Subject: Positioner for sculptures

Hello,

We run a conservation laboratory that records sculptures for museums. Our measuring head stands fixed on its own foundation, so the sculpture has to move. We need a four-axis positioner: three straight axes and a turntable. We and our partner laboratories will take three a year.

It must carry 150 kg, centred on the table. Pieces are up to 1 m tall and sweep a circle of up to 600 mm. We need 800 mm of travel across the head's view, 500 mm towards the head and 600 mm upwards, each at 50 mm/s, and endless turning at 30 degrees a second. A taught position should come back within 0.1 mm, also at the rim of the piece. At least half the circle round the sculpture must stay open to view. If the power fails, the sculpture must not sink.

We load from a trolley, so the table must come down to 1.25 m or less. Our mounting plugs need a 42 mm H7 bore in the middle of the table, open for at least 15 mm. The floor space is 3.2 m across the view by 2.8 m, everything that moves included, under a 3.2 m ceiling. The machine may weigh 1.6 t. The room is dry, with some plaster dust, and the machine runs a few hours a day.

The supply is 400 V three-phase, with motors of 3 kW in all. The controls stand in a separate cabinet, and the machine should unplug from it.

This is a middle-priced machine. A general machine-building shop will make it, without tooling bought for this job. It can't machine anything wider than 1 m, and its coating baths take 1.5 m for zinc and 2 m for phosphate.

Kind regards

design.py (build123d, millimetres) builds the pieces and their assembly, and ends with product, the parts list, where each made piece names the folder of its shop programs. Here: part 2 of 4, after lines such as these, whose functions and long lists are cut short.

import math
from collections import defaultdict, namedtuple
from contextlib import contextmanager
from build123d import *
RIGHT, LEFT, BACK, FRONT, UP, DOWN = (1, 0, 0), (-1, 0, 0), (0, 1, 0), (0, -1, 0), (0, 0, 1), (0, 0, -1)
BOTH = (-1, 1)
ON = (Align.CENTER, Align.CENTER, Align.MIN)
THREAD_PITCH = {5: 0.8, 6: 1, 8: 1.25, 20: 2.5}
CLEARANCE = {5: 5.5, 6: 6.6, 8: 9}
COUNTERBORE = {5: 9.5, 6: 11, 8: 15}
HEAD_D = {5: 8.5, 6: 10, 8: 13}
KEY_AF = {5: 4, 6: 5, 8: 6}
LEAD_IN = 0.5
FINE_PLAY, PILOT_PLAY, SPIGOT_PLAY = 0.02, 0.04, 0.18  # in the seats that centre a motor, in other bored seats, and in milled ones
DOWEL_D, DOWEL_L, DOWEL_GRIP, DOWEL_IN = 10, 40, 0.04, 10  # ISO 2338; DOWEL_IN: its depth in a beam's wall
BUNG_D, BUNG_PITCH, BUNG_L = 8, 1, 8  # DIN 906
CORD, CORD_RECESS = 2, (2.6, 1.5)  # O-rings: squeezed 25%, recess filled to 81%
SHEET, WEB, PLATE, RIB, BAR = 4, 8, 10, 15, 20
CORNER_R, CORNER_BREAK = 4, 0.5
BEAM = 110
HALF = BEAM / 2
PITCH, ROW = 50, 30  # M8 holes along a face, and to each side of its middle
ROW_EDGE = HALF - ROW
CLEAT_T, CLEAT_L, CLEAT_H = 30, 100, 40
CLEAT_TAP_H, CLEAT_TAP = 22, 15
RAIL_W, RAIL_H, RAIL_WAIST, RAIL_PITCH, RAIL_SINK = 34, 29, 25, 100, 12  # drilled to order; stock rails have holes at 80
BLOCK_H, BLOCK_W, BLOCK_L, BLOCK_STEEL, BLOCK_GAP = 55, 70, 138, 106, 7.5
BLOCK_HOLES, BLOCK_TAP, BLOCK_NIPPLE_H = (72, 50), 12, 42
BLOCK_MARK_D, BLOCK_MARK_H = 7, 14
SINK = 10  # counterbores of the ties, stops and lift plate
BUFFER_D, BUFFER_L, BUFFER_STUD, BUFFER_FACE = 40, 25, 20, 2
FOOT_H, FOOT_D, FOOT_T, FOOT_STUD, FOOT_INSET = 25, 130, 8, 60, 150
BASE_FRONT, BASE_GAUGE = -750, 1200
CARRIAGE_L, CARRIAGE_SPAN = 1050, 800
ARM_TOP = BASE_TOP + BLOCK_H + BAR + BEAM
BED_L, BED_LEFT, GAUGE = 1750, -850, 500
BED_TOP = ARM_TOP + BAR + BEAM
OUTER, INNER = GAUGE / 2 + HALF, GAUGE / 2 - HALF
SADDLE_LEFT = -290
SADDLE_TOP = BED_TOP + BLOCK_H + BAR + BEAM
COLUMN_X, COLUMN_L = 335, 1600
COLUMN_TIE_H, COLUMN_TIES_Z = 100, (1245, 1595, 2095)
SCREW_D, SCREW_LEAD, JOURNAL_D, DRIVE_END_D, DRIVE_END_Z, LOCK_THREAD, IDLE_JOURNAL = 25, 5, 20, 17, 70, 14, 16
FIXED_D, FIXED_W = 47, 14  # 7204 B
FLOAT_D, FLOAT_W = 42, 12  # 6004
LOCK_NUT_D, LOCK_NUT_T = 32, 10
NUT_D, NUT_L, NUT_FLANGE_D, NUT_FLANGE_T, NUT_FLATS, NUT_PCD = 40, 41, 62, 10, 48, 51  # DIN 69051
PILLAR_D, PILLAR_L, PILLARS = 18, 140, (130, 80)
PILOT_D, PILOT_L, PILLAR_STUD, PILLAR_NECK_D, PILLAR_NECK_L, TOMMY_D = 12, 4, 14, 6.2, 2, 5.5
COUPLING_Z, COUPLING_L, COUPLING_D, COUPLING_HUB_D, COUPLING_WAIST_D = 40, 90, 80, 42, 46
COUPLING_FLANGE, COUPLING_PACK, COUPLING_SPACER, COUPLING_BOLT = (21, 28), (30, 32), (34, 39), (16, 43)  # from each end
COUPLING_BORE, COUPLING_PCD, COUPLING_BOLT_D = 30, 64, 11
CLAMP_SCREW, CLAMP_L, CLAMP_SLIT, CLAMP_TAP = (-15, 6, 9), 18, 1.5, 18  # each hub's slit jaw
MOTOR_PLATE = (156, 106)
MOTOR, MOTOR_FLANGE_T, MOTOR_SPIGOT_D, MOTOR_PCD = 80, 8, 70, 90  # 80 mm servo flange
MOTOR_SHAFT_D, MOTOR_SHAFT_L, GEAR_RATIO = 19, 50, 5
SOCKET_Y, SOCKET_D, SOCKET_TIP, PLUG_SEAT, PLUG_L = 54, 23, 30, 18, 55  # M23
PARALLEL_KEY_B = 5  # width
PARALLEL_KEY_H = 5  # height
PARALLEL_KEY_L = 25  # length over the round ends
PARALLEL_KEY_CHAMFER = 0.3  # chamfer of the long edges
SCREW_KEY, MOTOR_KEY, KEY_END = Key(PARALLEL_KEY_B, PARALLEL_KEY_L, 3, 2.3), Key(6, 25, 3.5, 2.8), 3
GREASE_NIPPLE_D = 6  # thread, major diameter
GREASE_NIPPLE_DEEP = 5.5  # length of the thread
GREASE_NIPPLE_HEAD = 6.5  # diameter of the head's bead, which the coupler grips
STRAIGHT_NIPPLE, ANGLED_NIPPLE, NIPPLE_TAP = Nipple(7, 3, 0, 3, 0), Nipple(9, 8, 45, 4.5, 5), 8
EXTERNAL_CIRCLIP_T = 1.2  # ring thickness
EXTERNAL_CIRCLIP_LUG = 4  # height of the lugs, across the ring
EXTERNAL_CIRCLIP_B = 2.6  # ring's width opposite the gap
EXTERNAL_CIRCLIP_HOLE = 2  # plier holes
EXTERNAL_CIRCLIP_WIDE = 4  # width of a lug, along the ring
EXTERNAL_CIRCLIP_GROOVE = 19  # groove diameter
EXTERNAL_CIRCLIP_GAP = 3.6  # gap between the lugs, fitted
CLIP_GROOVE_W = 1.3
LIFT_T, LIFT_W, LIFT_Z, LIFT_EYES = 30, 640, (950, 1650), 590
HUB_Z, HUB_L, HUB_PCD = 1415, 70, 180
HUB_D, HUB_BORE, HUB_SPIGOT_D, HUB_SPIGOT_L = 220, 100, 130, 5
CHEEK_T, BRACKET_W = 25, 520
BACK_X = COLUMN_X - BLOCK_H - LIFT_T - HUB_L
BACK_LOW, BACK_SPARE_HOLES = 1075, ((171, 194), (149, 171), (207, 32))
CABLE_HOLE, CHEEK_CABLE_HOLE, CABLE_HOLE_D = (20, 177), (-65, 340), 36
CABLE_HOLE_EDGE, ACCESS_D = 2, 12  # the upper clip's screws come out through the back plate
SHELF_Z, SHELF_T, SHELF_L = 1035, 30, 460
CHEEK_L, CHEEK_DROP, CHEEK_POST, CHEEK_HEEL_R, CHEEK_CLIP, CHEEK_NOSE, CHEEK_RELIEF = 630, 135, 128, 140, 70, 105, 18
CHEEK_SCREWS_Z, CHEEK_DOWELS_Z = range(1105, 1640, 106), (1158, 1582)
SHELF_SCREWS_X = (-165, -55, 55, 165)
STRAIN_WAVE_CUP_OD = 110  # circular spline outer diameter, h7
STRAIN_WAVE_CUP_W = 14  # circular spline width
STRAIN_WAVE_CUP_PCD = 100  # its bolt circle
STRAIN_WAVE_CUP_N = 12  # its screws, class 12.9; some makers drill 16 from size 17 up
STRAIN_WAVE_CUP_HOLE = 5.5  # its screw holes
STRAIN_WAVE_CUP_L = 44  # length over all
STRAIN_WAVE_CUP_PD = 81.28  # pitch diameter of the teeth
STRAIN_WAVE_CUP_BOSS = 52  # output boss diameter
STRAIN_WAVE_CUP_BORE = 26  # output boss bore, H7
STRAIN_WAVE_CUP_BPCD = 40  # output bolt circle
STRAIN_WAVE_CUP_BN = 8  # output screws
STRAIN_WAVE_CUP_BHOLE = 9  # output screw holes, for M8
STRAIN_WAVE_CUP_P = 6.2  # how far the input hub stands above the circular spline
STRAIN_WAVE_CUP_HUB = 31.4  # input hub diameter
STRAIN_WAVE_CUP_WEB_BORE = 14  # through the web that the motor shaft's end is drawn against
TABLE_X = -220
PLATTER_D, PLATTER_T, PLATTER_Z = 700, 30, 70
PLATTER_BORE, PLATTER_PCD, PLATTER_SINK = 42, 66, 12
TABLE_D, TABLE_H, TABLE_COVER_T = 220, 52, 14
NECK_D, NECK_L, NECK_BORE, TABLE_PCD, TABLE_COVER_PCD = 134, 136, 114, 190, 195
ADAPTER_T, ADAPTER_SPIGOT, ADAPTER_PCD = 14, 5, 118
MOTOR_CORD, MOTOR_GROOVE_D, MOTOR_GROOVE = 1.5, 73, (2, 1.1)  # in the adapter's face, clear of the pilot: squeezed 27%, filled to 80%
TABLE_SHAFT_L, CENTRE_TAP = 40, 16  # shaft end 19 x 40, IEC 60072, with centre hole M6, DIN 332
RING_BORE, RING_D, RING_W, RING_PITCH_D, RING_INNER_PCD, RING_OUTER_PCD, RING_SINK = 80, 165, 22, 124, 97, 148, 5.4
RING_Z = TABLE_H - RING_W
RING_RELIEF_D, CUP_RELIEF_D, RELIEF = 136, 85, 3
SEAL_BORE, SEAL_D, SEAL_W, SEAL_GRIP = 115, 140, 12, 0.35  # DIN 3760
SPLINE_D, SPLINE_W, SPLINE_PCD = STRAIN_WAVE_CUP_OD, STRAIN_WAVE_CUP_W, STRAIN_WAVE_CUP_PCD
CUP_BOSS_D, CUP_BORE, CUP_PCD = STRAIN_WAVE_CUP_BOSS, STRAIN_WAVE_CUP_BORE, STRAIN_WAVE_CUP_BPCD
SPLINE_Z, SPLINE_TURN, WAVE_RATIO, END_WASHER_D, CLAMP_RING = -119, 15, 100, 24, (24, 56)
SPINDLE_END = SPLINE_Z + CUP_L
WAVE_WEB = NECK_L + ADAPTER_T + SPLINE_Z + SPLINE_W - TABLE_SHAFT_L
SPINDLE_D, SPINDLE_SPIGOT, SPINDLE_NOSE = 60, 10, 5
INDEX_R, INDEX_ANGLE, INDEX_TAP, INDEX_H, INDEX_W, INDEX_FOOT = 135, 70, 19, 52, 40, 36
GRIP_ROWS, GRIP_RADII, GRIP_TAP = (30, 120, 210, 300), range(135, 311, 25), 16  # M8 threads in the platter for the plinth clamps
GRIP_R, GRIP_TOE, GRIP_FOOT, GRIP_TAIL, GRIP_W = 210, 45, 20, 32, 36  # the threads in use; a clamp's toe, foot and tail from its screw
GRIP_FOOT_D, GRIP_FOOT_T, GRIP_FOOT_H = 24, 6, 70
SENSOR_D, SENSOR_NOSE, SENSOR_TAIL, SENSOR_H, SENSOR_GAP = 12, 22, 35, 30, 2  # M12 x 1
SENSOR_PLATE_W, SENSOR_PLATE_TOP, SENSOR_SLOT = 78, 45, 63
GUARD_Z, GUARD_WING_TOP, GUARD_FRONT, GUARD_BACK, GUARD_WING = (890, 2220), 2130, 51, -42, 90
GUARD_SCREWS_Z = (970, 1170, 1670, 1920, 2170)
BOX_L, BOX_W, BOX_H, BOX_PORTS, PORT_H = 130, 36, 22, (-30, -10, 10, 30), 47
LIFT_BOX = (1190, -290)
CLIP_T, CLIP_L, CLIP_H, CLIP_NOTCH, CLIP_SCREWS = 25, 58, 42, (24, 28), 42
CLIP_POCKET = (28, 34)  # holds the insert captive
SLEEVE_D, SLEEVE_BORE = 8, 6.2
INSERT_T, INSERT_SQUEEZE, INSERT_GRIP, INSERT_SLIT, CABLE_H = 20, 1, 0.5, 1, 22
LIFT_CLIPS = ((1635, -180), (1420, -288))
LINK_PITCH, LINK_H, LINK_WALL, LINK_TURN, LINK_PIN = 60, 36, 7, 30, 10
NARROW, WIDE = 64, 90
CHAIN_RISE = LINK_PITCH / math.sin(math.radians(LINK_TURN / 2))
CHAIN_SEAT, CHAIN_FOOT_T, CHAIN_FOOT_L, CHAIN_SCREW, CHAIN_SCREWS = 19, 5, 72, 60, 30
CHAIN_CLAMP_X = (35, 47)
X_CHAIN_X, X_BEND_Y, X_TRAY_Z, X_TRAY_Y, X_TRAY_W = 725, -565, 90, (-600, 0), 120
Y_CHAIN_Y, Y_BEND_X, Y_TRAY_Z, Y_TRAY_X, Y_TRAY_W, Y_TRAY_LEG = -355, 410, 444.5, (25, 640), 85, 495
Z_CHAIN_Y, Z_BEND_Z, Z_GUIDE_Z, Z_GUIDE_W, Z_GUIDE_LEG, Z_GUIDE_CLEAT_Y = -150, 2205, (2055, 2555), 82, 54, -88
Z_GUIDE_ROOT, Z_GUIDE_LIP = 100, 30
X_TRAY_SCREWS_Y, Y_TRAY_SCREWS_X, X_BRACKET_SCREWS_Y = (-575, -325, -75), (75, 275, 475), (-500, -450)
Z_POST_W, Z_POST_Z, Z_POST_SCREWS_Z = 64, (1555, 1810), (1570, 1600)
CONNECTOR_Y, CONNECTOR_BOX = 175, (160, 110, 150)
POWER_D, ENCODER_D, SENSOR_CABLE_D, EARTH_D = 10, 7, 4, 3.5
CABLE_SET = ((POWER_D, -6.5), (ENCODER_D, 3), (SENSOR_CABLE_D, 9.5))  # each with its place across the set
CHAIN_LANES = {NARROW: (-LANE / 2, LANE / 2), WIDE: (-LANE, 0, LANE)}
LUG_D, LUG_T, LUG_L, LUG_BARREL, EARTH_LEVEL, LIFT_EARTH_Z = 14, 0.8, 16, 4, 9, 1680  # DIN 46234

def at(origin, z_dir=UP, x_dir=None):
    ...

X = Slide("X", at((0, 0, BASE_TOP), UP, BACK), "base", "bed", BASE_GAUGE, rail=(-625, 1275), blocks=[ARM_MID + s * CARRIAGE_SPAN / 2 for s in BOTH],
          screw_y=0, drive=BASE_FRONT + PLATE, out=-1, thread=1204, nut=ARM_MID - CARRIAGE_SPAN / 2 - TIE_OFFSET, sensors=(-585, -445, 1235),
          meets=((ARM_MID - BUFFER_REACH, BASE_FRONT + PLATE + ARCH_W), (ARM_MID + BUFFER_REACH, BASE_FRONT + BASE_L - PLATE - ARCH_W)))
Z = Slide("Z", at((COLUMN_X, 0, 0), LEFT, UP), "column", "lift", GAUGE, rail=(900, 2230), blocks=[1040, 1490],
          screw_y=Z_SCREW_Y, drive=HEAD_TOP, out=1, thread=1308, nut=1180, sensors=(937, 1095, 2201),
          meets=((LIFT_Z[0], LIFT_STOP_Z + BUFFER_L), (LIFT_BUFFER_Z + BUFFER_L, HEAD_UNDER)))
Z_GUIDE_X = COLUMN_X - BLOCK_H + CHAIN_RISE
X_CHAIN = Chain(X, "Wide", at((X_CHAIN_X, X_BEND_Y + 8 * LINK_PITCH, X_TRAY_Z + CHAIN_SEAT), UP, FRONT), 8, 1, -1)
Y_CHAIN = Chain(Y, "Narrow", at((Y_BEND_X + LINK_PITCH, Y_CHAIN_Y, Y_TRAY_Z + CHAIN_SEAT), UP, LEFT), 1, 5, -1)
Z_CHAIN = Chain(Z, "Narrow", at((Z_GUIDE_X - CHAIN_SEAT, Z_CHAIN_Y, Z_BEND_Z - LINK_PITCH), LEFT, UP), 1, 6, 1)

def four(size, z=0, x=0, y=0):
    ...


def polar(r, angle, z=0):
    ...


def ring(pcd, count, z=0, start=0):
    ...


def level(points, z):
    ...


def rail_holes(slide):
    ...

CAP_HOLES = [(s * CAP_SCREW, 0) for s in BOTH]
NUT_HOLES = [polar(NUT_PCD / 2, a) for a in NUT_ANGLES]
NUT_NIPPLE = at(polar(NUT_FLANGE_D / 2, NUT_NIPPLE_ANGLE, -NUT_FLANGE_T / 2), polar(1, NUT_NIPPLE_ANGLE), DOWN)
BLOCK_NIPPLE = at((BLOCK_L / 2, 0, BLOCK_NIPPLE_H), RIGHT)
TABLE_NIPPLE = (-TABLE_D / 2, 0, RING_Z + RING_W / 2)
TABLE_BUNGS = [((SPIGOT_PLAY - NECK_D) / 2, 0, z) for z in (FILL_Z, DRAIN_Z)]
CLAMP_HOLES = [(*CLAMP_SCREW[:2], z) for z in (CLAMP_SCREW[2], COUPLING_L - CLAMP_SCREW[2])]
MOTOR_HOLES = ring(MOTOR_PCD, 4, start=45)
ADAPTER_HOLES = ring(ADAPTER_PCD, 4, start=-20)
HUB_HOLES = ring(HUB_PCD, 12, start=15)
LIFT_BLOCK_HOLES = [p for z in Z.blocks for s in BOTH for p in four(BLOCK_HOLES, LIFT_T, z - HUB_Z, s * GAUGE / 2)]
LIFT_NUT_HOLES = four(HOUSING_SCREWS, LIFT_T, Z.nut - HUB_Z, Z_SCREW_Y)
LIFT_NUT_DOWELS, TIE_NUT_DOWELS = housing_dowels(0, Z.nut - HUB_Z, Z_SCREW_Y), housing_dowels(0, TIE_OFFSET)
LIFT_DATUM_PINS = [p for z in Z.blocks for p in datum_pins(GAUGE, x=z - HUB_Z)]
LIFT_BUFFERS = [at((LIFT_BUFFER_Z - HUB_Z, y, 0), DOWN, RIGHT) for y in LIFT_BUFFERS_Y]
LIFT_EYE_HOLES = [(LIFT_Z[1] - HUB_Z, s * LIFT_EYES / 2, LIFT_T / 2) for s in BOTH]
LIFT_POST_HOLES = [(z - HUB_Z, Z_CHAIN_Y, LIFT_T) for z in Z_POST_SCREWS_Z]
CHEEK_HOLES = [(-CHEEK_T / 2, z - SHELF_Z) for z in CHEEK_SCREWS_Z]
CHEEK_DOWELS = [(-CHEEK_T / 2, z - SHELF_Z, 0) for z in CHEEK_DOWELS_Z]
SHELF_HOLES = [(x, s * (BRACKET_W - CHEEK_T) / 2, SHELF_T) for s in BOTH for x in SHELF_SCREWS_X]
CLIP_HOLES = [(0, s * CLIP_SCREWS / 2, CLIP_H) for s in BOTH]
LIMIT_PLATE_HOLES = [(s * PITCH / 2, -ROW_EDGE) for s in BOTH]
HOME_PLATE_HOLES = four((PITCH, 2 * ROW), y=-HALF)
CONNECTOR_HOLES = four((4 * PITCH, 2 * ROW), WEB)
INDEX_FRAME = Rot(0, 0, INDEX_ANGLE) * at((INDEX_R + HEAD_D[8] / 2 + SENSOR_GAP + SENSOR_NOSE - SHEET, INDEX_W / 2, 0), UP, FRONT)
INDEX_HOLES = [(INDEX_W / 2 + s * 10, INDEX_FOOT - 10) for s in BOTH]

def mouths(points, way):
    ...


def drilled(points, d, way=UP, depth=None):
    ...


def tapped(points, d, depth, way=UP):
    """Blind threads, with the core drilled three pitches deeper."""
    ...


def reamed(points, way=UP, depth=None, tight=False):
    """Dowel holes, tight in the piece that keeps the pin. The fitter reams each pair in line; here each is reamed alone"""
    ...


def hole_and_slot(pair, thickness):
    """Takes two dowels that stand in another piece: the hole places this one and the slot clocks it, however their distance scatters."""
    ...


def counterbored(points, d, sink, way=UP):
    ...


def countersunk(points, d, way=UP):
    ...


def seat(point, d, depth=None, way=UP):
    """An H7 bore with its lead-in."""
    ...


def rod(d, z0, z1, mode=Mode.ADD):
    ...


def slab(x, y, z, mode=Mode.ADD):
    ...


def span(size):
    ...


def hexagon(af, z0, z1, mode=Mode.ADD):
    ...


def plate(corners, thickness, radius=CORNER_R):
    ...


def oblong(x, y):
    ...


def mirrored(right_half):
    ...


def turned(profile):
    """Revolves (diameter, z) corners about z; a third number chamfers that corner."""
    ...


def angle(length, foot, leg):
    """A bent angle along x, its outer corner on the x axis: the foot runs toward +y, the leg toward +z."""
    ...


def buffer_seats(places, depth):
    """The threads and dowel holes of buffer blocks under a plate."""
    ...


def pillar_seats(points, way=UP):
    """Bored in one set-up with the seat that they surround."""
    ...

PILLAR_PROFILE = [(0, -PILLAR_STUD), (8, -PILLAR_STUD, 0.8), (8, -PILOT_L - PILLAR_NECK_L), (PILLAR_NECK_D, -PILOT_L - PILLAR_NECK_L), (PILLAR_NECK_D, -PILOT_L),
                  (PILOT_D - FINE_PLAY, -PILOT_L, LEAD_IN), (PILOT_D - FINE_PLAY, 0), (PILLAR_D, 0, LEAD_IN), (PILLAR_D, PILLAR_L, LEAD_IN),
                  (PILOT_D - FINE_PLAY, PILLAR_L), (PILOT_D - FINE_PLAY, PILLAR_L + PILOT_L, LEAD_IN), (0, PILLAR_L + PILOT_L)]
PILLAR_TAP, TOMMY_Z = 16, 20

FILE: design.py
def make_pillar():
    """A pilot at each end brings the motor plate in line with the ball screw."""
    with BuildPart() as p:
        turned(PILLAR_PROFILE)
        tapped([(0, 0, PILLAR_L + PILOT_L)], 8, PILLAR_TAP)
        drilled([(0, 0, TOMMY_Z)], TOMMY_D, RIGHT)
    return p.part


def make_motor_plate():
    with BuildPart() as p:
        plate(oblong(span(MOTOR_PLATE[0]), span(MOTOR_PLATE[1])), PLATE, 2 * CORNER_R)
        seat((0, 0, PLATE), MOTOR_SPIGOT_D)
        seat((0, 0, 0), MOTOR_SPIGOT_D, way=DOWN)
        drilled(four(PILLARS), CLEARANCE[8])
        pillar_seats(four(PILLARS), DOWN)
        drilled(MOTOR_HOLES, 6)
    return p.part


# ================================================================ Lift and bracket
def make_lift_plate():
    with BuildPart() as p:
        with BuildSketch() as outline:
            Polygon(*oblong([z - HUB_Z for z in LIFT_Z], span(LIFT_W)), align=None)
            chamfer(outline.vertices(), RIB)
        extrude(amount=LIFT_T)
        seat((0, 0, LIFT_T), HUB_SPIGOT_D, HUB_SPIGOT_L + 1)
        counterbored(LIFT_BLOCK_HOLES + LIFT_NUT_HOLES + LIFT_POST_HOLES, 8, SINK)
        counterbored(HUB_HOLES, 8, SINK, DOWN)
        reamed(LIFT_DATUM_PINS, tight=True)
        hole_and_slot(LIFT_NUT_DOWELS, LIFT_T)
        buffer_seats(LIFT_BUFFERS, 15)
        tapped(LIFT_EYE_HOLES, 8, 19, RIGHT)
        tapped([(z - HUB_Z, y + s * CLIP_SCREWS / 2, LIFT_T) for z, y in LIFT_CLIPS for s in BOTH], 6, 15)
        tapped([(LIFT_BOX[0] - HUB_Z + s * PITCH, LIFT_BOX[1], LIFT_T) for s in BOTH], 8, 16)
    return p.part


HUB_PROFILE = [(HUB_BORE, -HUB_SPIGOT_L, LEAD_IN), (HUB_SPIGOT_D - SPIGOT_PLAY, -HUB_SPIGOT_L, 1), (HUB_SPIGOT_D - SPIGOT_PLAY, 0), (HUB_D, 0, 1), (HUB_D, HUB_L, 1),
               (HUB_SPIGOT_D - SPIGOT_PLAY, HUB_L), (HUB_SPIGOT_D - SPIGOT_PLAY, HUB_L + HUB_SPIGOT_L, 1), (HUB_BORE, HUB_L + HUB_SPIGOT_L, LEAD_IN)]


def make_bracket_hub():
    with BuildPart() as p:
        turned(HUB_PROFILE)
        tapped(HUB_HOLES, 8, 19, DOWN)
        tapped(level(HUB_HOLES, HUB_L), 8, 19)
    return p.part


def cable_hole(point):
    """Chamfered at both ends, so that no edge bears on a cable."""
    with Locations(at((*point, CHEEK_T)), at((*point, 0), DOWN)):
        CounterSinkHole(CABLE_HOLE_D / 2, CABLE_HOLE_D / 2 + CABLE_HOLE_EDGE, counter_sink_angle=90)


def make_back_plate():
    edge = BRACKET_W / 2 - CHEEK_T
    with BuildPart() as p:
        slab((BACK_LOW - HUB_Z, LIFT_Z[1] - HUB_Z), (-edge, edge), (0, CHEEK_T))
        seat((0, 0, 0), HUB_SPIGOT_D, HUB_SPIGOT_L + 1, DOWN)
        counterbored(level(HUB_HOLES, CHEEK_T), 8, 5)
        cable_hole(CABLE_HOLE)
        tapped(level(BACK_SPARE_HOLES, CHEEK_T), 8, 16)
        drilled([(LIFT_CLIPS[0][0] - HUB_Z, LIFT_CLIPS[0][1] + y) for _, y, _ in CLIP_HOLES], ACCESS_D)
        for side in BOTH:
            tapped([(z - HUB_Z, side * edge, CHEEK_T / 2) for z in CHEEK_SCREWS_Z], 8, 19, (0, side, 0))
            drilled([(z - HUB_Z, side * edge, CHEEK_T / 2) for z in CHEEK_DOWELS_Z], DOWEL_D - DOWEL_GRIP, (0, side, 0), DOWEL_L / 2 + 2)
    return p.part


def cheek():
    top = LIFT_Z[1] - SHELF_Z
    with BuildSketch() as outline:
        Polygon((0, -CHEEK_DROP), (0, top), (-CHEEK_POST, top), (-CHEEK_POST, 0), (-CHEEK_L, 0), (-CHEEK_L, -CHEEK_DROP), align=None)
        chamfer(outline.vertices().sort_by_distance((-CHEEK_POST, top))[0], CHEEK_CLIP)
        chamfer(outline.vertices().sort_by_distance((-CHEEK_L, -CHEEK_DROP))[0], CHEEK_NOSE)
        fillet(outline.vertices().sort_by_distance((0, -CHEEK_DROP))[0], CHEEK_HEEL_R)
        fillet(outline.vertices().sort_by_distance((-CHEEK_POST, 0))[0], CHEEK_RELIEF)
    extrude(outline.sketch, CHEEK_T, dir=UP)
    drilled(CHEEK_HOLES, CLEARANCE[8])
    hole_and_slot(CHEEK_DOWELS, CHEEK_T)
    tapped([(TABLE_X + x - BACK_X, 0, CHEEK_T / 2) for x in SHELF_SCREWS_X], 8, 19, BACK)


def make_near_cheek():
    with BuildPart() as p:
        cheek()
    return p.part


def make_far_cheek():
    with BuildPart() as p:
        cheek()
        cable_hole(CHEEK_CABLE_HOLE)
    return p.part


def make_shelf():
    with BuildPart() as p:
        Box(SHELF_L, BRACKET_W, SHELF_T, align=ON)
        chamfer(p.edges().filter_by(Axis.Z), CORNER_BREAK)
        seat((0, 0, SHELF_T), NECK_D)
        counterbored(SHELF_HOLES, 8, SINK)
        drilled(ring(TABLE_PCD, 6), CLEARANCE[8])
        tapped([(INDEX_FRAME * Pos(x, y, SHELF_T)).position for x, y in INDEX_HOLES], 6, 16)
    return p.part


# ================================================================ Turntable
def recess(bore, z, inward):
    """The corners of an O-ring's recess at the mouth of a bore."""
    d, floor = bore + 2 * CORD_RECESS[0], z + inward * CORD_RECESS[1]
    return [(d, z), (d, floor), (bore, floor, 0.3)]


TABLE_OUTSIDE = [(NECK_D - SPIGOT_PLAY, -NECK_L, 1), (NECK_D - SPIGOT_PLAY, 0), (TABLE_D, 0, 1), (TABLE_D, TABLE_H, LEAD_IN)]
TABLE_INSIDE = [*recess(RING_D, TABLE_H, -1), (RING_D, RING_Z), (RING_RELIEF_D, RING_Z), (RING_RELIEF_D, RING_Z - RELIEF), (NECK_BORE, RING_Z - RELIEF, 1),
                (NECK_BORE, SPLINE_Z + SPLINE_W), (SPLINE_D, SPLINE_Z + SPLINE_W, 1), (SPLINE_D, SPLINE_Z), (CUP_RELIEF_D, SPLINE_Z), *recess(CUP_RELIEF_D, -NECK_L, 1)[::-1]]


def make_table_housing():
    with BuildPart() as p:
        turned(TABLE_OUTSIDE + TABLE_INSIDE)
        tapped(ring(TABLE_COVER_PCD, 6, TABLE_H, 30), 5, 14)
        tapped(ring(RING_OUTER_PCD, 10, RING_Z), 5, 11)
        tapped(ring(SPLINE_PCD, 12, SPLINE_Z, SPLINE_TURN), 5, 12.5)
        tapped(ring(TABLE_PCD, 6), 8, 19, DOWN)
        tapped(level(ADAPTER_HOLES, -NECK_L), 6, 13, DOWN)
        drilled([TABLE_NIPPLE], GREASE_NIPPLE_D, LEFT, NIPPLE_TAP)  # feeds the groove round the table bearing
        drilled([TABLE_NIPPLE], GREASE_NIPPLE_D - THREAD_PITCH[GREASE_NIPPLE_D], LEFT, TABLE_D / 2)
        drilled(TABLE_BUNGS, BUNG_D, LEFT, BUNG_L + 3)  # fill and drain of the reducer's grease
        drilled(TABLE_BUNGS, BUNG_D - BUNG_PITCH, LEFT, NECK_D / 2)
    return p.part


ADAPTER_PROFILE = [(MOTOR_SPIGOT_D, ADAPTER_T + ADAPTER_SPIGOT), (CUP_RELIEF_D - FINE_PLAY, ADAPTER_T + ADAPTER_SPIGOT, LEAD_IN), (CUP_RELIEF_D - FINE_PLAY, ADAPTER_T),
                   (NECK_D, ADAPTER_T, LEAD_IN), (NECK_D, 0, 1), (MOTOR_SPIGOT_D, 0, 0.3)]


def make_motor_adapter():
    """It comes off with the motor, and leaves a bore that passes the wave generator. Spigot and bore are turned to suit their housing and motor."""
    with BuildPart() as p:
        turned(ADAPTER_PROFILE)
        with BuildSketch():
            Circle(MOTOR_GROOVE_D / 2 + MOTOR_GROOVE[0])
            Circle(MOTOR_GROOVE_D / 2, mode=Mode.SUBTRACT)
        extrude(amount=MOTOR_GROOVE[1], mode=Mode.SUBTRACT)
        drilled(ADAPTER_HOLES, CLEARANCE[6])
        tapped(MOTOR_HOLES, 6, 9.5, DOWN)
    return p.part


TABLE_COVER_PROFILE = [(RING_RELIEF_D - 4, 0), (TABLE_D, 0, LEAD_IN), (TABLE_D, TABLE_COVER_T, 1), (SEAL_D, TABLE_COVER_T, 1),
                       (SEAL_D, TABLE_COVER_T - SEAL_W), (RING_RELIEF_D - 4, TABLE_COVER_T - SEAL_W)]


def make_table_cover():
    with BuildPart() as p:
        turned(TABLE_COVER_PROFILE)
        counterbored(ring(TABLE_COVER_PCD, 6, TABLE_COVER_T, 30), 5, 6)
    return p.part


SPINDLE_PROFILE = [(0, SPINDLE_END - SPINDLE_NOSE), (CUP_BORE - PILOT_PLAY, SPINDLE_END - SPINDLE_NOSE, LEAD_IN), (CUP_BORE - PILOT_PLAY, SPINDLE_END),
                   (SPINDLE_D, SPINDLE_END, (SPINDLE_D - CUP_BOSS_D) / 2), (SPINDLE_D, RING_Z), (RING_BORE - PILOT_PLAY, RING_Z, 1), (RING_BORE - PILOT_PLAY, TABLE_H),
                   (SEAL_BORE, TABLE_H, LEAD_IN), (SEAL_BORE, PLATTER_Z, 1), (PLATTER_BORE - PILOT_PLAY, PLATTER_Z),
                   (PLATTER_BORE - PILOT_PLAY, PLATTER_Z + SPINDLE_SPIGOT, 1), (0, PLATTER_Z + SPINDLE_SPIGOT)]


def make_spindle():
    with BuildPart() as p:
        turned(SPINDLE_PROFILE)
        counterbored(ring(RING_INNER_PCD, 10, PLATTER_Z), 5, 6)
        tapped(ring(PLATTER_PCD, 6, PLATTER_Z), 8, 15)
        tapped(ring(CUP_PCD, STRAIN_WAVE_CUP_BN, SPINDLE_END), 8, 16.5, DOWN)
    return p.part


def make_clamp_ring():
    with BuildPart() as p:
        rod(CLAMP_RING[1], 0, SHEET)
        Hole(CLAMP_RING[0] / 2)
        drilled(ring(CUP_PCD, STRAIN_WAVE_CUP_BN), CLEARANCE[8])
    return p.part


def make_end_washer():
    with BuildPart() as p:
        rod(END_WASHER_D, 0, SHEET)
        Hole(CLEARANCE[6] / 2)
    return p.part


PLATTER_EDGE = 2


def make_platter():
    with BuildPart() as p:
        rod(PLATTER_D, 0, PLATTER_T)
        chamfer(p.edges().filter_by(GeomType.CIRCLE), PLATTER_EDGE)
        seat((0, 0, 0), PLATTER_BORE, way=DOWN)
        counterbored(ring(PLATTER_PCD, 6, PLATTER_T), 8, PLATTER_SINK)
        tapped([polar(INDEX_R, INDEX_ANGLE)], 8, INDEX_TAP, DOWN)
        tapped([polar(r, turn, PLATTER_T) for turn in GRIP_ROWS for r in GRIP_RADII], 8, GRIP_TAP)
    return p.part


def make_plinth_clamp():
    """Its toe lies on the sculpture's plinth, and its tail on a foot that is set to the same height."""
    with BuildPart() as p:
        plate(oblong((-GRIP_TOE, GRIP_TAIL), span(GRIP_W)), RIB)
        drilled([(0, 0)], CLEARANCE[8])
        drilled([(GRIP_FOOT, 0)], 8)
    return p.part


# ================================================================ Sensor plates and cable ways
def sensor_plate(holes):
    plate(oblong(span(SENSOR_PLATE_W), (min(h[1] for h in holes) - 17, SENSOR_PLATE_TOP)), SHEET)
    with BuildSketch() as slot:
        with Locations((0, SENSOR_H)):
            SlotOverall(SENSOR_SLOT, SENSOR_D + 0.5)
    extrude(slot.sketch, SHEET, mode=Mode.SUBTRACT)
    drilled(holes, CLEARANCE[8])


def make_limit_plate():
    with BuildPart() as p:
        sensor_plate(LIMIT_PLATE_HOLES)
    return p.part


def make_home_plate():
    with BuildPart() as p:
        sensor_plate(HOME_PLATE_HOLES)
    return p.part


Z_BOX_Z = 1420
GUARD_HOLES = [(z - GUARD_Z[0], GUARD_FRONT + ROW_EDGE) for z in GUARD_SCREWS_Z]


def make_sensor_guard():
    length = GUARD_Z[1] - GUARD_Z[0]
    with BuildPart() as p:
        angle(length, GUARD_FRONT - GUARD_BACK, GUARD_WING)
        slab((GUARD_WING_TOP - GUARD_Z[0], length), (0, 3 * SHEET), (0, GUARD_WING), Mode.SUBTRACT)
        drilled(GUARD_HOLES + [(Z_BOX_Z + s * PITCH - GUARD_Z[0], GUARD_FRONT + ROW_EDGE) for s in BOTH], CLEARANCE[8])
        drilled([(z - GUARD_Z[0], GUARD_FRONT - SENSOR_H) for z in Z.sensors], SENSOR_D + 0.5)
    return p.part


def make_index_bracket():
    with BuildPart() as p:
        angle(INDEX_W, INDEX_FOOT, INDEX_H + 13)
        drilled(INDEX_HOLES, CLEARANCE[6])
        drilled([(INDEX_W / 2, 0, INDEX_H)], SENSOR_D + 0.5, BACK)
    return p.part


def chain_turns(chain, shift=0):
    """The angle at each pin, with the bend rolled on by so many links."""
    bend = [LINK_TURN / 2, *[LINK_TURN] * 5, LINK_TURN / 2]
    return [0] * (chain.lying + shift) + bend + [0] * (chain.flying - shift)


def chain_places(chain):
    """The place of each link, and last that of the moving end."""
    places, pin = [], chain.frame
    for turn in chain_turns(chain):
        places.append(pin * Rot(0, -turn, 0))
        pin = places[-1] * Pos(LINK_PITCH, 0, 0)
    return places


def chain_holes(chain, end, piece_place):
    """The screws of the fixed (-1) or moving (1) end, on the piece that carries it."""
    place = piece_place.inverse() * (chain.frame if end < 0 else chain_places(chain)[-1])
    return [(place * Pos(end * CHAIN_SCREW, s * CHAIN_SCREWS / 2, end * CHAIN_SEAT)).position for s in BOTH]


X_TRAY = at((BASE_GAUGE / 2 + HALF, X_TRAY_Y[0], X_TRAY_Z), DOWN, BACK)
X_TRAY_HOLES = [(y - X_TRAY_Y[0], SHEET, X_TRAY_Z - FOOT_H - ROW_EDGE) for y in X_TRAY_SCREWS_Y]
X_BRACKET_EDGE = 20
X_BRACKET = at((BASE_GAUGE / 2 + HALF + WEB, X_BRACKET_SCREWS_Y[0] - X_BRACKET_EDGE, X_TRAY_Z + CHAIN_RISE), DOWN, BACK)
X_BRACKET_HOLES = [(X_BRACKET_EDGE + k * PITCH, SHEET, X_TRAY_Z + CHAIN_RISE - ARM_TOP + ROW_EDGE) for k in range(2)]
Y_TRAY = at((Y_TRAY_X[0], -OUTER, Y_TRAY_Z), DOWN, RIGHT)
Y_TRAY_HOLES = [(x - Y_TRAY_X[0], SHEET, Y_TRAY_Z - BED_TOP + ROW_EDGE) for x in Y_TRAY_SCREWS_X]
Y_POST = at((SADDLE_LEFT + CARRIAGE_L, -GAUGE / 2, SADDLE_TOP - HALF), RIGHT, BACK)
Z_GUIDE = at((Z_GUIDE_X + SHEET, Z_GUIDE_CLEAT_Y - CLEAT_T / 2, Z_GUIDE_Z[1]), LEFT, DOWN)
Z_GUIDE_HOLES = [(Z_GUIDE_Z[1] - COLUMN_TIES_Z[-1] + s * CLEAT_TAP, SHEET, Z_GUIDE_X + SHEET - COLUMN_X - BEAM - PLATE - CLEAT_TAP_H) for s in BOTH]
Z_POST = Z.frame * Pos(Z_POST_Z[0], Z_CHAIN_Y, BLOCK_H - PLATE)
LEG_EDGE = 15


def make_x_chain_tray():
    with BuildPart() as p:
        angle(X_TRAY_Y[1] - X_TRAY_Y[0], X_TRAY_W, X_TRAY_HOLES[0][2] + LEG_EDGE)
        drilled(X_TRAY_HOLES, CLEARANCE[8], BACK)
        drilled(chain_holes(X_CHAIN, -1, X_TRAY), CLEARANCE[5])
    return p.part


def make_x_chain_bracket():
    with BuildPart() as p:
        angle(PITCH + 2 * X_BRACKET_EDGE, X_TRAY_W - WEB, round(X_BRACKET_HOLES[0][2]) + LEG_EDGE)
        drilled(X_BRACKET_HOLES, CLEARANCE[8], BACK)
        drilled(chain_holes(X_CHAIN, 1, X_BRACKET), CLEARANCE[5])
    return p.part


def make_y_chain_tray():
    length, leg = Y_TRAY_X[1] - Y_TRAY_X[0], Y_TRAY_HOLES[0][2] + LEG_EDGE
    with BuildPart() as p:
        angle(length, Y_TRAY_W, leg)
        slab((Y_TRAY_LEG, length), (0, 3 * SHEET), (0, leg), Mode.SUBTRACT)
        drilled(Y_TRAY_HOLES, CLEARANCE[8], BACK)
        drilled(chain_holes(Y_CHAIN, -1, Y_TRAY), CLEARANCE[5])
    return p.part


def make_y_chain_post():
    reach, top, under = Y_CHAIN_Y - NARROW / 2 + GAUGE / 2, Y_TRAY_Z + CHAIN_RISE - SADDLE_TOP + HALF, BAR
    with BuildPart() as p:
        plate([(-HALF, -HALF), (HALF, -HALF), (HALF, HALF), (-HALF, HALF), (-HALF, top), (reach, top), (reach, under), (-HALF, under)], BAR)
        drilled(CAP_HOLES, CLEARANCE[8])
        tapped(chain_holes(Y_CHAIN, 1, Y_POST), 5, 10, BACK)
    return p.part

def make_z_chain_guide():
    with BuildPart() as p:
        angle(Z_GUIDE_Z[1] - Z_GUIDE_Z[0], Z_GUIDE_W, Z_GUIDE_LEG)
        slab((0, Z_GUIDE_Z[1] - Z_GUIDE_Z[0] - Z_GUIDE_ROOT), (0, SHEET), (Z_GUIDE_LIP, Z_GUIDE_LEG), Mode.SUBTRACT)
        drilled(Z_GUIDE_HOLES, CLEARANCE[8], BACK)
        drilled(chain_holes(Z_CHAIN, -1, Z_GUIDE), CLEARANCE[5])
    return p.part


def make_z_chain_post():
    with BuildPart() as p:
        plate(oblong((0, Z_POST_Z[1] - Z_POST_Z[0]), span(Z_POST_W)), PLATE)
        drilled([(z - Z_POST_Z[0], 0) for z in (*Z_POST_SCREWS_Z, LIFT_EARTH_Z)], 8)
        drilled(chain_holes(Z_CHAIN, 1, Z_POST), 5)
    return p.part


def make_cable_clip():
    with BuildPart() as p:
        Box(CLIP_T, CLIP_L, CLIP_H, align=ON)
        Box(CLIP_T, *CLIP_NOTCH, align=ON, mode=Mode.SUBTRACT)
        with BuildSketch():
            RectangleRounded(INSERT_T, CLIP_POCKET[0], CORNER_R)
        extrude(amount=CLIP_POCKET[1], mode=Mode.SUBTRACT)
        drilled(CLIP_HOLES, SLEEVE_D + 0.2)
    return p.part


def make_clip_insert():
    """A slit rubber block, which the clip squeezes onto the cables; drawn before squeezing."""
    with BuildPart() as p:
        with BuildSketch():
            Rectangle(CLIP_POCKET[0], CLIP_POCKET[1] + INSERT_SQUEEZE, align=(Align.CENTER, Align.MIN))
            for d, lane in CABLE_SET:
                with Locations((lane, CABLE_H)):
                    Circle((d - INSERT_GRIP) / 2, mode=Mode.SUBTRACT)
            with Locations((CABLE_SET[0][1], CABLE_H)):
                Rectangle(CLIP_POCKET[0], INSERT_SLIT, align=(Align.MIN, Align.CENTER), mode=Mode.SUBTRACT)
        extrude(amount=INSERT_T)
    return p.part


# ================================================================ Bought parts
def rail_section(play):
    w, n, h = RAIL_W / 2 + play, RAIL_WAIST / 2 + play, RAIL_H
    with BuildSketch(Plane.YZ) as section:
        Polygon(*mirrored([(w, 0), (w, 0.45 * h), (n, 0.58 * h), (n, 0.68 * h), (w, 0.8 * h), (w, 0.95 * h + play), (w - 0.05 * h, h + play)]), align=None)
    return section.sketch


def make_rail(slide):
    with BuildPart() as p:
        extrude(rail_section(0), slide.rail[1] - slide.rail[0])
        with Locations(*[(x - slide.rail[0], 0, RAIL_H) for x in rail_holes(slide)]):
            CounterBoreHole(CLEARANCE[8] / 2, 7, RAIL_SINK)
    return p.part


def make_guide_block():
    with BuildPart() as p:
        slab(span(BLOCK_STEEL), span(BLOCK_W), (BLOCK_GAP, BLOCK_H))
        chamfer(p.edges().filter_by(Axis.X), 1)
        slab(span(BLOCK_L), span(BLOCK_W - 3), (BLOCK_GAP + 1, BLOCK_H - 2.5))  # end caps with wipers
        extrude(rail_section(0.05), BLOCK_L, both=True, mode=Mode.SUBTRACT)
        drilled(four(BLOCK_HOLES, BLOCK_H), 8, depth=BLOCK_TAP)
        drilled(four((BLOCK_HOLES[0], BLOCK_W), BLOCK_MARK_H), BLOCK_MARK_D, BACK, 1)  # plugs in both sides
        with Locations(BLOCK_NIPPLE):
            Hole(GREASE_NIPPLE_D / 2, NIPPLE_TAP)
    return p.part


def parallel_key(key, floor, z, mode=Mode.ADD):
    """A round-ended key along z with its middle at z, standing on x = floor."""
    with BuildSketch(Plane.YZ.offset(floor)) as outline:
        with Locations((0, z)):
            SlotOverall(key.length, key.size, rotation=90)
    extrude(outline.sketch, key.size, dir=RIGHT, mode=mode)


def keyed_bore(d, key, z0, z1):
    rod(d, z0, z1, Mode.SUBTRACT)
    slab((0, d / 2 + key.hub), span(key.size), (z0, z1), Mode.SUBTRACT)


def make_parallel_key_key():
    with BuildPart() as key:
        with BuildSketch():
            SlotOverall(PARALLEL_KEY_L, PARALLEL_KEY_B)
        extrude(amount=PARALLEL_KEY_H)
        chamfer(key.faces().sort_by(Axis.Z)[0].edges() + key.faces().sort_by(Axis.Z)[-1].edges(), PARALLEL_KEY_CHAMFER)
    return key.part


def pillar_seat(slide):
    """On X the pillars stand on the front plate, outside the bearing block."""
    return RIB if slide is X else 0


def key_seat(slide):
    """The floor and the middle of the keyway in a ball screw's end."""
    return DRIVE_END_D / 2 - SCREW_KEY.shaft, DRIVE_END_Z + pillar_seat(slide) - KEY_END - SCREW_KEY.length / 2


def make_ball_screw(slide):
    shoulder, tip = -2 * FIXED_W, DRIVE_END_Z + pillar_seat(slide)
    end = shoulder - slide.thread
    groove = end - FLOAT_W
    with BuildPart() as p:
        turned([(0, end - IDLE_JOURNAL), (JOURNAL_D, end - IDLE_JOURNAL, LEAD_IN), (JOURNAL_D, groove - CLIP_GROOVE_W), (EXTERNAL_CIRCLIP_GROOVE, groove - CLIP_GROOVE_W),
                (EXTERNAL_CIRCLIP_GROOVE, groove), (JOURNAL_D, groove), (JOURNAL_D, end), (SCREW_D, end, LEAD_IN), (SCREW_D, shoulder, LEAD_IN), (JOURNAL_D, shoulder),
                (JOURNAL_D, LOCK_THREAD, LEAD_IN), (DRIVE_END_D, LOCK_THREAD), (DRIVE_END_D, tip, LEAD_IN), (0, tip)])
        parallel_key(SCREW_KEY, *key_seat(slide), Mode.SUBTRACT)
    return p.part


def make_ball_nut():
    with BuildPart() as p:
        rod(NUT_FLANGE_D, -NUT_FLANGE_T, 0)
        slab(span(NUT_FLANGE_D), span(NUT_FLATS), (-NUT_FLANGE_T, 0), Mode.INTERSECT)
        turned([(0, 0), (NUT_D - PILOT_PLAY, 0), (NUT_D - PILOT_PLAY, NUT_L, 0.8), (0, NUT_L)])
        Hole(SCREW_D / 2)
        drilled(NUT_HOLES, CLEARANCE[6])
        with Locations(NUT_NIPPLE):
            Hole(GREASE_NIPPLE_D / 2, NIPPLE_TAP)
    return p.part


def inner_ring(bore, pitch_d, width, ball):
    """The row of balls or rollers is drawn as a ridge on the inner ring."""
    land = pitch_d - 0.2
    turned([(bore, 0, LEAD_IN), (land, 0), (land, (width - ball) / 2), (land + ball, width / 2), (land, (width + ball) / 2), (land, width), (bore, width, LEAD_IN)])


def outer_ring(outside, pitch_d, width, ball):
    turned([(pitch_d, 0), (outside, 0, 1), (outside, width, 1), (pitch_d, width), (pitch_d, (width + ball) / 2), (pitch_d + ball, width / 2), (pitch_d, (width - ball) / 2)])


def make_bearing_inner(outside, width):
    with BuildPart() as p:
        inner_ring(JOURNAL_D, (JOURNAL_D + outside) / 2, width, width / 2)
    return p.part


def make_bearing_outer(outside, width):
    with BuildPart() as p:
        outer_ring(outside, (JOURNAL_D + outside) / 2, width, width / 2)
    return p.part


def make_lock_nut():
    with BuildPart() as p:
        turned([(JOURNAL_D, 0), (LOCK_NUT_D, 0, 1), (LOCK_NUT_D, LOCK_NUT_T, 1), (JOURNAL_D, LOCK_NUT_T)])
        with PolarLocations(LOCK_NUT_D / 2, 4):
            Box(4, 4, LOCK_NUT_T, align=ON, mode=Mode.SUBTRACT)
    return p.part


def make_external_circlip_ring():
    inner = EXTERNAL_CIRCLIP_GROOVE / 2  # it sits on the groove's floor
    across = EXTERNAL_CIRCLIP_GAP / 2 + EXTERNAL_CIRCLIP_WIDE / 2  # from the middle to a plier hole
    with BuildPart() as ring:
        with BuildSketch() as flat:
            with Locations((0, 0.2 * EXTERNAL_CIRCLIP_B)):
                Circle(inner + 0.8 * EXTERNAL_CIRCLIP_B)  # off centre: the ring thins towards its lugs
            with Locations((-across, -0.6 * inner), (across, -0.6 * inner)):
                Rectangle(EXTERNAL_CIRCLIP_WIDE, inner + EXTERNAL_CIRCLIP_LUG, align=(Align.CENTER, Align.MAX))
            Circle(inner + EXTERNAL_CIRCLIP_LUG, mode=Mode.INTERSECT)
            Circle(inner, mode=Mode.SUBTRACT)
            Rectangle(EXTERNAL_CIRCLIP_GAP, inner + 2 * EXTERNAL_CIRCLIP_LUG, align=(Align.CENTER, Align.MAX), mode=Mode.SUBTRACT)
            fillet(flat.vertices(), 0.15 * EXTERNAL_CIRCLIP_B)
            down = math.sqrt((inner + EXTERNAL_CIRCLIP_LUG - EXTERNAL_CIRCLIP_HOLE) ** 2 - across**2)
            with Locations((-across, -down), (across, -down)):
                Circle(EXTERNAL_CIRCLIP_HOLE / 2, mode=Mode.SUBTRACT)  # for the pliers
        extrude(amount=EXTERNAL_CIRCLIP_T)
    return ring.part


def make_coupling():
    """Two keyed clamp hubs, and two disc packs with a spacer between them, so that it takes offset as well as angle."""
    with BuildPart() as p:
        rod(COUPLING_WAIST_D, COUPLING_SPACER[0], COUPLING_L - COUPLING_SPACER[0])
        for end, d, key in ((0, DRIVE_END_D, SCREW_KEY), (COUPLING_L, MOTOR_SHAFT_D, MOTOR_KEY)):
            def inward(*depths):
                return sorted(abs(end - depth) for depth in depths)

            rod(COUPLING_HUB_D, *inward(0, COUPLING_FLANGE[0]))
            slab((-COUPLING_HUB_D, 0), span(CLAMP_SLIT), inward(0, CLAMP_L), Mode.SUBTRACT)
            slab((-COUPLING_HUB_D, 0), span(COUPLING_D), inward(CLAMP_L, CLAMP_L + CLAMP_SLIT), Mode.SUBTRACT)
            rod(COUPLING_D, *inward(*COUPLING_FLANGE))
            rod(COUPLING_D - 3, *inward(*COUPLING_PACK))
            rod(COUPLING_D, *inward(*COUPLING_SPACER))
            with Locations(*ring(COUPLING_PCD, 6)):  # fitted bolts
                rod(COUPLING_BOLT_D, *inward(*COUPLING_BOLT))
            keyed_bore(d, key, *inward(0, COUPLING_FLANGE[1]))
        rod(COUPLING_BORE, COUPLING_FLANGE[1], COUPLING_L - COUPLING_FLANGE[1], Mode.SUBTRACT)
        with mouths(CLAMP_HOLES, BACK):
            rod(COUNTERBORE[5], 0, COUPLING_HUB_D, Mode.SUBTRACT)
            rod(CLEARANCE[5], -CLAMP_SCREW[1], 0, Mode.SUBTRACT)
            rod(5, -COUPLING_HUB_D, 0, Mode.SUBTRACT)
    return p.part


ROTOR_D, ROTOR_Z, ROTOR_SHAFT_D, ROTOR_END = 44, (70, 150), 20, 180
CARRIER_D, CARRIER_Z, SUN_D = 58, (20, 50), 12


def make_motor_case(motor, geared=True):
    cap = motor.length - 14
    with BuildPart() as p:
        with BuildSketch() as flange:
            Rectangle(MOTOR, MOTOR)
            chamfer(flange.vertices(), 3)
        extrude(amount=MOTOR_FLANGE_T)
        drilled(MOTOR_HOLES, CLEARANCE[6])
        with BuildSketch() as body:
            Rectangle(MOTOR, MOTOR)
            with Locations(*four((MOTOR, MOTOR))):  # flutes for the key
                RectangleRounded(29, 29, 6, mode=Mode.SUBTRACT)
        extrude(amount=cap)
        turned([(0, cap), (MOTOR - 1, cap), (MOTOR - 1, motor.length, 3), (0, motor.length)])  # encoder cap
        turned([(0, -3), (MOTOR_SPIGOT_D - FINE_PLAY, -3, 0.3), (MOTOR_SPIGOT_D - FINE_PLAY, 0), (0, 0)])
        with BuildSketch(*[Plane.XY.offset(z) for z in motor.seams]):  # between gearbox, end shields and brake
            Rectangle(MOTOR + 2, MOTOR + 2)
            Rectangle(MOTOR - 2, MOTOR - 2, mode=Mode.SUBTRACT)
        extrude(amount=1.5, mode=Mode.SUBTRACT)
        for z in motor.sockets:  # angled sockets
            slab(span(26), (MOTOR / 2, SOCKET_Y + 13), (z - 13, z + 13))
            with mouths([(0, SOCKET_Y, z)], (motor.swing, 0, 0)):
                Cylinder(SOCKET_D / 2, SOCKET_TIP, align=ON)
        rod(ROTOR_SHAFT_D + 0.1, -3, ROTOR_END + 0.1, Mode.SUBTRACT)
        rod(ROTOR_D + 1, ROTOR_Z[0] - 0.1, ROTOR_Z[1] + 0.1, Mode.SUBTRACT)
        if geared:
            rod(CARRIER_D + 0.1, CARRIER_Z[0] - 0.1, CARRIER_Z[1] + 0.1, Mode.SUBTRACT)
    return p.part


def motor_shaft(length):
    """The shaft end before a motor's flange, with the key that comes in it."""
    turned([(0, -length), (MOTOR_SHAFT_D, -length, LEAD_IN), (MOTOR_SHAFT_D, -3), (ROTOR_SHAFT_D, -3), (ROTOR_SHAFT_D, 0), (0, 0)])
    parallel_key(MOTOR_KEY, MOTOR_SHAFT_D / 2 - MOTOR_KEY.shaft, KEY_END + MOTOR_KEY.length / 2 - length)


def make_gear_output():
    with BuildPart() as p:
        motor_shaft(MOTOR_SHAFT_L)
        rod(ROTOR_SHAFT_D, 0, CARRIER_Z[0])
        rod(CARRIER_D, *CARRIER_Z)
        rod(SUN_D + 1, CARRIER_Z[0] + 9, CARRIER_Z[1], Mode.SUBTRACT)
    return p.part


def make_gear_rotor():
    with BuildPart() as p:
        rod(SUN_D, CARRIER_Z[0] + 10, CARRIER_Z[1] + 1)
        rod(ROTOR_SHAFT_D, CARRIER_Z[1] + 1, ROTOR_END)
        rod(ROTOR_D, *ROTOR_Z)
    return p.part


def make_table_rotor():
    with BuildPart() as p:
        motor_shaft(TABLE_SHAFT_L)
        rod(ROTOR_SHAFT_D, 0, ROTOR_END)
        rod(ROTOR_D, *ROTOR_Z)
        drilled([(0, 0, -TABLE_SHAFT_L)], 6, DOWN, CENTRE_TAP)
    return p.part


def make_motor_plug():
    with BuildPart() as p:
        turned([(0, SOCKET_TIP - PLUG_SEAT), (SOCKET_D, SOCKET_TIP - PLUG_SEAT), (SOCKET_D, 0), (27, 0, 1), (27, 20, 1), (23, 20), (23, 42), (16, 48), (16, PLUG_L, 1), (0, PLUG_L)])
        hexagon(23.5, 34, 42)
    return p.part


def make_ring_outer():
    with BuildPart() as p:
        outer_ring(RING_D, RING_PITCH_D, RING_W, 12)
        counterbored(ring(RING_OUTER_PCD, 10, RING_W), 5, RING_SINK)
    return p.part


def make_ring_inner():
    with BuildPart() as p:
        inner_ring(RING_BORE, RING_PITCH_D, RING_W, 12)
        drilled(ring(RING_INNER_PCD, 10), 5)
    return p.part


def make_strain_wave_cup_circular_spline():
    with BuildPart() as ring:
        Cylinder(STRAIN_WAVE_CUP_OD / 2, STRAIN_WAVE_CUP_W, align=(Align.CENTER, Align.CENTER, Align.MIN))
        chamfer(ring.edges().filter_by(GeomType.CIRCLE), 0.01 * STRAIN_WAVE_CUP_OD)
        Hole(0.501 * STRAIN_WAVE_CUP_PD)  # the fine teeth (0.2 to 1 mm high) are drawn as smooth faces
        with PolarLocations(STRAIN_WAVE_CUP_PCD / 2, STRAIN_WAVE_CUP_N):
            Hole(STRAIN_WAVE_CUP_HOLE / 2)
    return ring.part


def make_strain_wave_cup_flexspline():
    r, t = 0.4965 * STRAIN_WAVE_CUP_PD, 0.012 * STRAIN_WAVE_CUP_PD  # outside radius and wall of the cup
    low, b = STRAIN_WAVE_CUP_P + STRAIN_WAVE_CUP_W - STRAIN_WAVE_CUP_L, STRAIN_WAVE_CUP_BOSS / 2
    with BuildPart() as cup:
        with BuildSketch(Plane.XZ):
            with BuildLine():
                Polyline((0, low), (b, low), (b, low + t / 2), (r - 4 * t, low + t / 2), (r - t / 2, low + 4 * t), (r - t / 2, -t), (r, 0), (r, STRAIN_WAVE_CUP_W),
                         (r - 1.5 * t, STRAIN_WAVE_CUP_W), (r - 1.5 * t, -t), (r - 1.5 * t, low + 4.5 * t), (r - 4.5 * t, low + 1.5 * t), (b, low + 1.5 * t), (b, low + 7 * t), (0, low + 7 * t), close=True)
            make_face()
        revolve(axis=Axis.Z)
        Hole(STRAIN_WAVE_CUP_BORE / 2)
        with PolarLocations(STRAIN_WAVE_CUP_BPCD / 2, STRAIN_WAVE_CUP_BN):
            Hole(STRAIN_WAVE_CUP_BHOLE / 2)
    return cup.part


def make_strain_wave_cup_wave_generator():
    ball, mid = 0.07 * STRAIN_WAVE_CUP_PD, 0.41 * STRAIN_WAVE_CUP_PD  # balls of the thin bearing and their circle; its ellipse (a few tenths) isn't drawn
    up = (Align.CENTER, Align.CENTER, Align.MAX)
    with BuildPart() as plug:
        with Locations((0, 0, STRAIN_WAVE_CUP_W - 0.3)):
            Cylinder(0.475 * STRAIN_WAVE_CUP_PD, STRAIN_WAVE_CUP_W - 0.3, align=up)
        with BuildSketch(Plane.XY.offset(STRAIN_WAVE_CUP_W)):  # gap between the races, where the balls show
            Circle(mid + 0.4 * ball)
            Circle(mid - 0.4 * ball, mode=Mode.SUBTRACT)
        extrude(amount=-STRAIN_WAVE_CUP_W / 2, mode=Mode.SUBTRACT)
        with Locations((0, 0, STRAIN_WAVE_CUP_W / 2)):
            with PolarLocations(mid, 23):
                Sphere(ball / 2)
        with Locations((0, 0, STRAIN_WAVE_CUP_W + STRAIN_WAVE_CUP_P)):
            Cylinder(STRAIN_WAVE_CUP_HUB / 2, STRAIN_WAVE_CUP_W + STRAIN_WAVE_CUP_P, align=up)
            Hole(STRAIN_WAVE_CUP_WEB_BORE / 2)
        rod(MOTOR_SHAFT_D, WAVE_WEB, STRAIN_WAVE_CUP_L, Mode.SUBTRACT)
        slab(span(MOTOR_KEY.size), (0, MOTOR_SHAFT_D / 2 + MOTOR_KEY.hub), (0, STRAIN_WAVE_CUP_L), Mode.SUBTRACT)
    return plug.part


def make_shaft_seal():
    with BuildPart() as p:
        turned([(SEAL_D + SEAL_GRIP, 0, 1), (SEAL_D + SEAL_GRIP, SEAL_W), (SEAL_BORE + 3, SEAL_W), (SEAL_BORE - 0.4, 3), (SEAL_BORE + 5, 1), (SEAL_BORE + 7, SEAL_W - 3), (SEAL_D - 5, SEAL_W - 3), (SEAL_D - 5, 0)])
    return p.part


def make_levelling_foot():
    with BuildPart() as p:
        turned([(0, 0), (FOOT_D, 0), (FOOT_D, FOOT_T, 3), (20, FOOT_T), (20, FOOT_STUD, 1.5), (0, FOOT_STUD)])
        hexagon(30, FOOT_T, FOOT_T + 6)
    return p.part


def make_clamp_foot():
    with BuildPart() as p:
        turned([(0, 0), (GRIP_FOOT_D, 0), (GRIP_FOOT_D, GRIP_FOOT_T, 1), (8, GRIP_FOOT_T), (8, GRIP_FOOT_H, 0.8), (0, GRIP_FOOT_H)])
    return p.part


def make_buffer():
    with BuildPart() as p:
        turned([(0, -BUFFER_STUD), (8, -BUFFER_STUD, 0.6), (8, 0), (BUFFER_D - 1, 0), (BUFFER_D - 1, BUFFER_L), (0, BUFFER_L)])
        for z in (0, BUFFER_L - BUFFER_FACE):  # bonded steel faces
            rod(BUFFER_D, z, z + BUFFER_FACE)
    return p.part


def make_grease_nipple(form):
    lean = math.radians(form.lean)
    along = (math.sin(lean), 0, math.cos(lean))
    with BuildPart() as nipple:
        Cylinder(GREASE_NIPPLE_D / 2, GREASE_NIPPLE_DEEP, align=(Align.CENTER, Align.CENTER, Align.MAX))
        chamfer(nipple.edges().group_by(Axis.Z)[0], 0.6)
        with BuildSketch():
            RegularPolygon(form.af / 2, 6, major_radius=False, rotation=30)  # a flat faces +x
        extrude(amount=form.body)
        with BuildSketch(Plane(origin=(0, 0, form.z), x_dir=(along[2], 0, -along[0]), z_dir=(0, -1, 0))):  # half the head
            f = form.out
            Polygon((0, 0), (3, 0), (3, f), (2.45, f + 1.4), (2.45, f + 2.8), (GREASE_NIPPLE_HEAD / 2, f + 3.8), (GREASE_NIPPLE_HEAD / 2, f + 4.9), (1.6, f + 7.5), (0, f + 7.5), align=None)
        revolve(axis=Axis((0, 0, form.z), along))
        with Locations(Plane(origin=(0, 0, form.z), x_dir=(along[2], 0, -along[0]), z_dir=along).offset(form.out + 7.5)):
            Cylinder(1, 1, mode=Mode.SUBTRACT)
            with Locations((0, 0, -0.9)):
                Sphere(0.9)  # the ball that closes it
        with Locations((0, 0, -GREASE_NIPPLE_DEEP)):
            Cylinder(1.25, GREASE_NIPPLE_DEEP + form.z, align=(Align.CENTER, Align.CENTER, Align.MIN), mode=Mode.SUBTRACT)
    return nipple.part


def make_screw_plug():
    with BuildPart() as p:
        turned([(0, -BUNG_L), (BUNG_D, -BUNG_L, 0.6), (BUNG_D, 0, 0.6), (0, 0)])
        hexagon(BUNG_D / 2, -BUNG_L / 2, 0, Mode.SUBTRACT)
    return p.part


def make_sensor():
    with BuildPart() as p:
        turned([(0, -SENSOR_NOSE), (SENSOR_D, -SENSOR_NOSE, LEAD_IN), (SENSOR_D, SENSOR_TAIL, 2), (0, SENSOR_TAIL)])
        hexagon(17, 0, 4)
    return p.part


def make_junction_box():
    with BuildPart() as p:
        plate(oblong(span(BOX_L), span(BOX_W)), BOX_H, 6)
        with Locations(*[(x, 0) for x in BOX_PORTS]):  # M12 sockets with the leads' moulded plugs
            Cylinder(7, PORT_H, align=ON)
        drilled([(s * PITCH, 0) for s in BOTH], CLEARANCE[8])
    return p.part


def make_connector_box():
    length, height, depth = CONNECTOR_BOX
    with BuildPart() as p:
        plate(oblong(span(length), span(height)), depth, 8)
        plate(oblong(span(4 * PITCH + 30), span(height - 20)), WEB)
        for side in BOTH:  # two size 24 B sockets: motor power, and signals
            slab(span(120), (side * 26 - 21, side * 26 + 21), (depth, depth + 28))
            slab(span(112), (side * 26 - 17, side * 26 + 17), (depth + 10, depth + 28), Mode.SUBTRACT)
        drilled(CONNECTOR_HOLES, CLEARANCE[8])
    return p.part


def chain_cheeks(width, x, eyes):
    """Both side plates round the pin at x: the outer halves with eyes, or the inner halves with pins."""
    outside, lap = width / 2, LINK_WALL / 2 - 0.1
    near = outside - lap if eyes else outside - LINK_WALL
    with BuildSketch(Plane.XZ.offset(near), Plane.XZ.offset(-near - lap)) as cheeks:
        with Locations((x, 0)):
            Circle(LINK_H / 2)
            Rectangle(LINK_H / 2 + 1, LINK_H, align=(Align.MIN if eyes else Align.MAX, Align.CENTER))
            if eyes:
                Circle(LINK_PIN / 2 + 0.1, mode=Mode.SUBTRACT)
    extrude(cheeks.sketch, lap, dir=FRONT)
    if not eyes:
        with mouths([(x, s * (outside - LINK_WALL / 2), 0) for s in BOTH], BACK):
            Cylinder(LINK_PIN / 2, LINK_WALL - 1)


def chain_walls(width, x):
    for side in BOTH:
        slab(x, (side * (width / 2 - LINK_WALL), side * width / 2), span(LINK_H))


def make_chain_link(width):
    with BuildPart() as p:
        chain_walls(width, (LINK_H / 2 + 1, LINK_PITCH - LINK_H / 2 - 1))
        chain_cheeks(width, 0, eyes=True)
        chain_cheeks(width, LINK_PITCH, eyes=False)
        with Locations(*[(LINK_PITCH / 2, 0, s * (LINK_H / 2 - 2)) for s in BOTH]):  # crossbars
            Box(LINK_PITCH - LINK_H - 2, width, 4)
    return p.part


def make_chain_end(width, end):
    """The fixed end (-1) has pins and its foot outside the loop; the moving end (1) has eyes and its foot inside."""
    floor = end * (CHAIN_SEAT - CHAIN_FOOT_T)
    with BuildPart() as p:
        slab((end * (LINK_H / 2 + 1), end * CHAIN_FOOT_L), span(width), (floor, end * CHAIN_SEAT))
        chain_walls(width, (end * (LINK_H / 2 + 1), end * CHAIN_FOOT_L))
        chain_cheeks(width, 0, eyes=end > 0)
        countersunk([(end * CHAIN_SCREW, s * CHAIN_SCREWS / 2, floor) for s in BOTH], 5, (0, 0, -end))
    return p.part


def make_chain_clamp(width):
    """The strain relief that comes with each chain end squeezes each cable in a groove of its own; its jaws are drawn shut, as one"""
    inside, height = width - 2 * LINK_WALL, 2 * (CHAIN_SEAT - CHAIN_FOOT_T)
    with BuildPart() as p:
        Box(CHAIN_CLAMP_X[1] - CHAIN_CLAMP_X[0], inside, height)
        for d, across in CABLE_SET:
            drilled([(0, lane + across, 0) for lane in CHAIN_LANES[width]], d - INSERT_GRIP, LEFT)
        drilled([(0, 0, EARTH_LEVEL)], EARTH_D - INSERT_GRIP, LEFT)
    return p.part


def make_cap_screw(d, length):
    with BuildPart() as p:
        turned([(0, -length), (d, -length, 0.6), (d, 0), (HEAD_D[d], 0), (HEAD_D[d], d, d / 10), (0, d)])
        hexagon(KEY_AF[d], 0.45 * d, d, Mode.SUBTRACT)
    return p.part
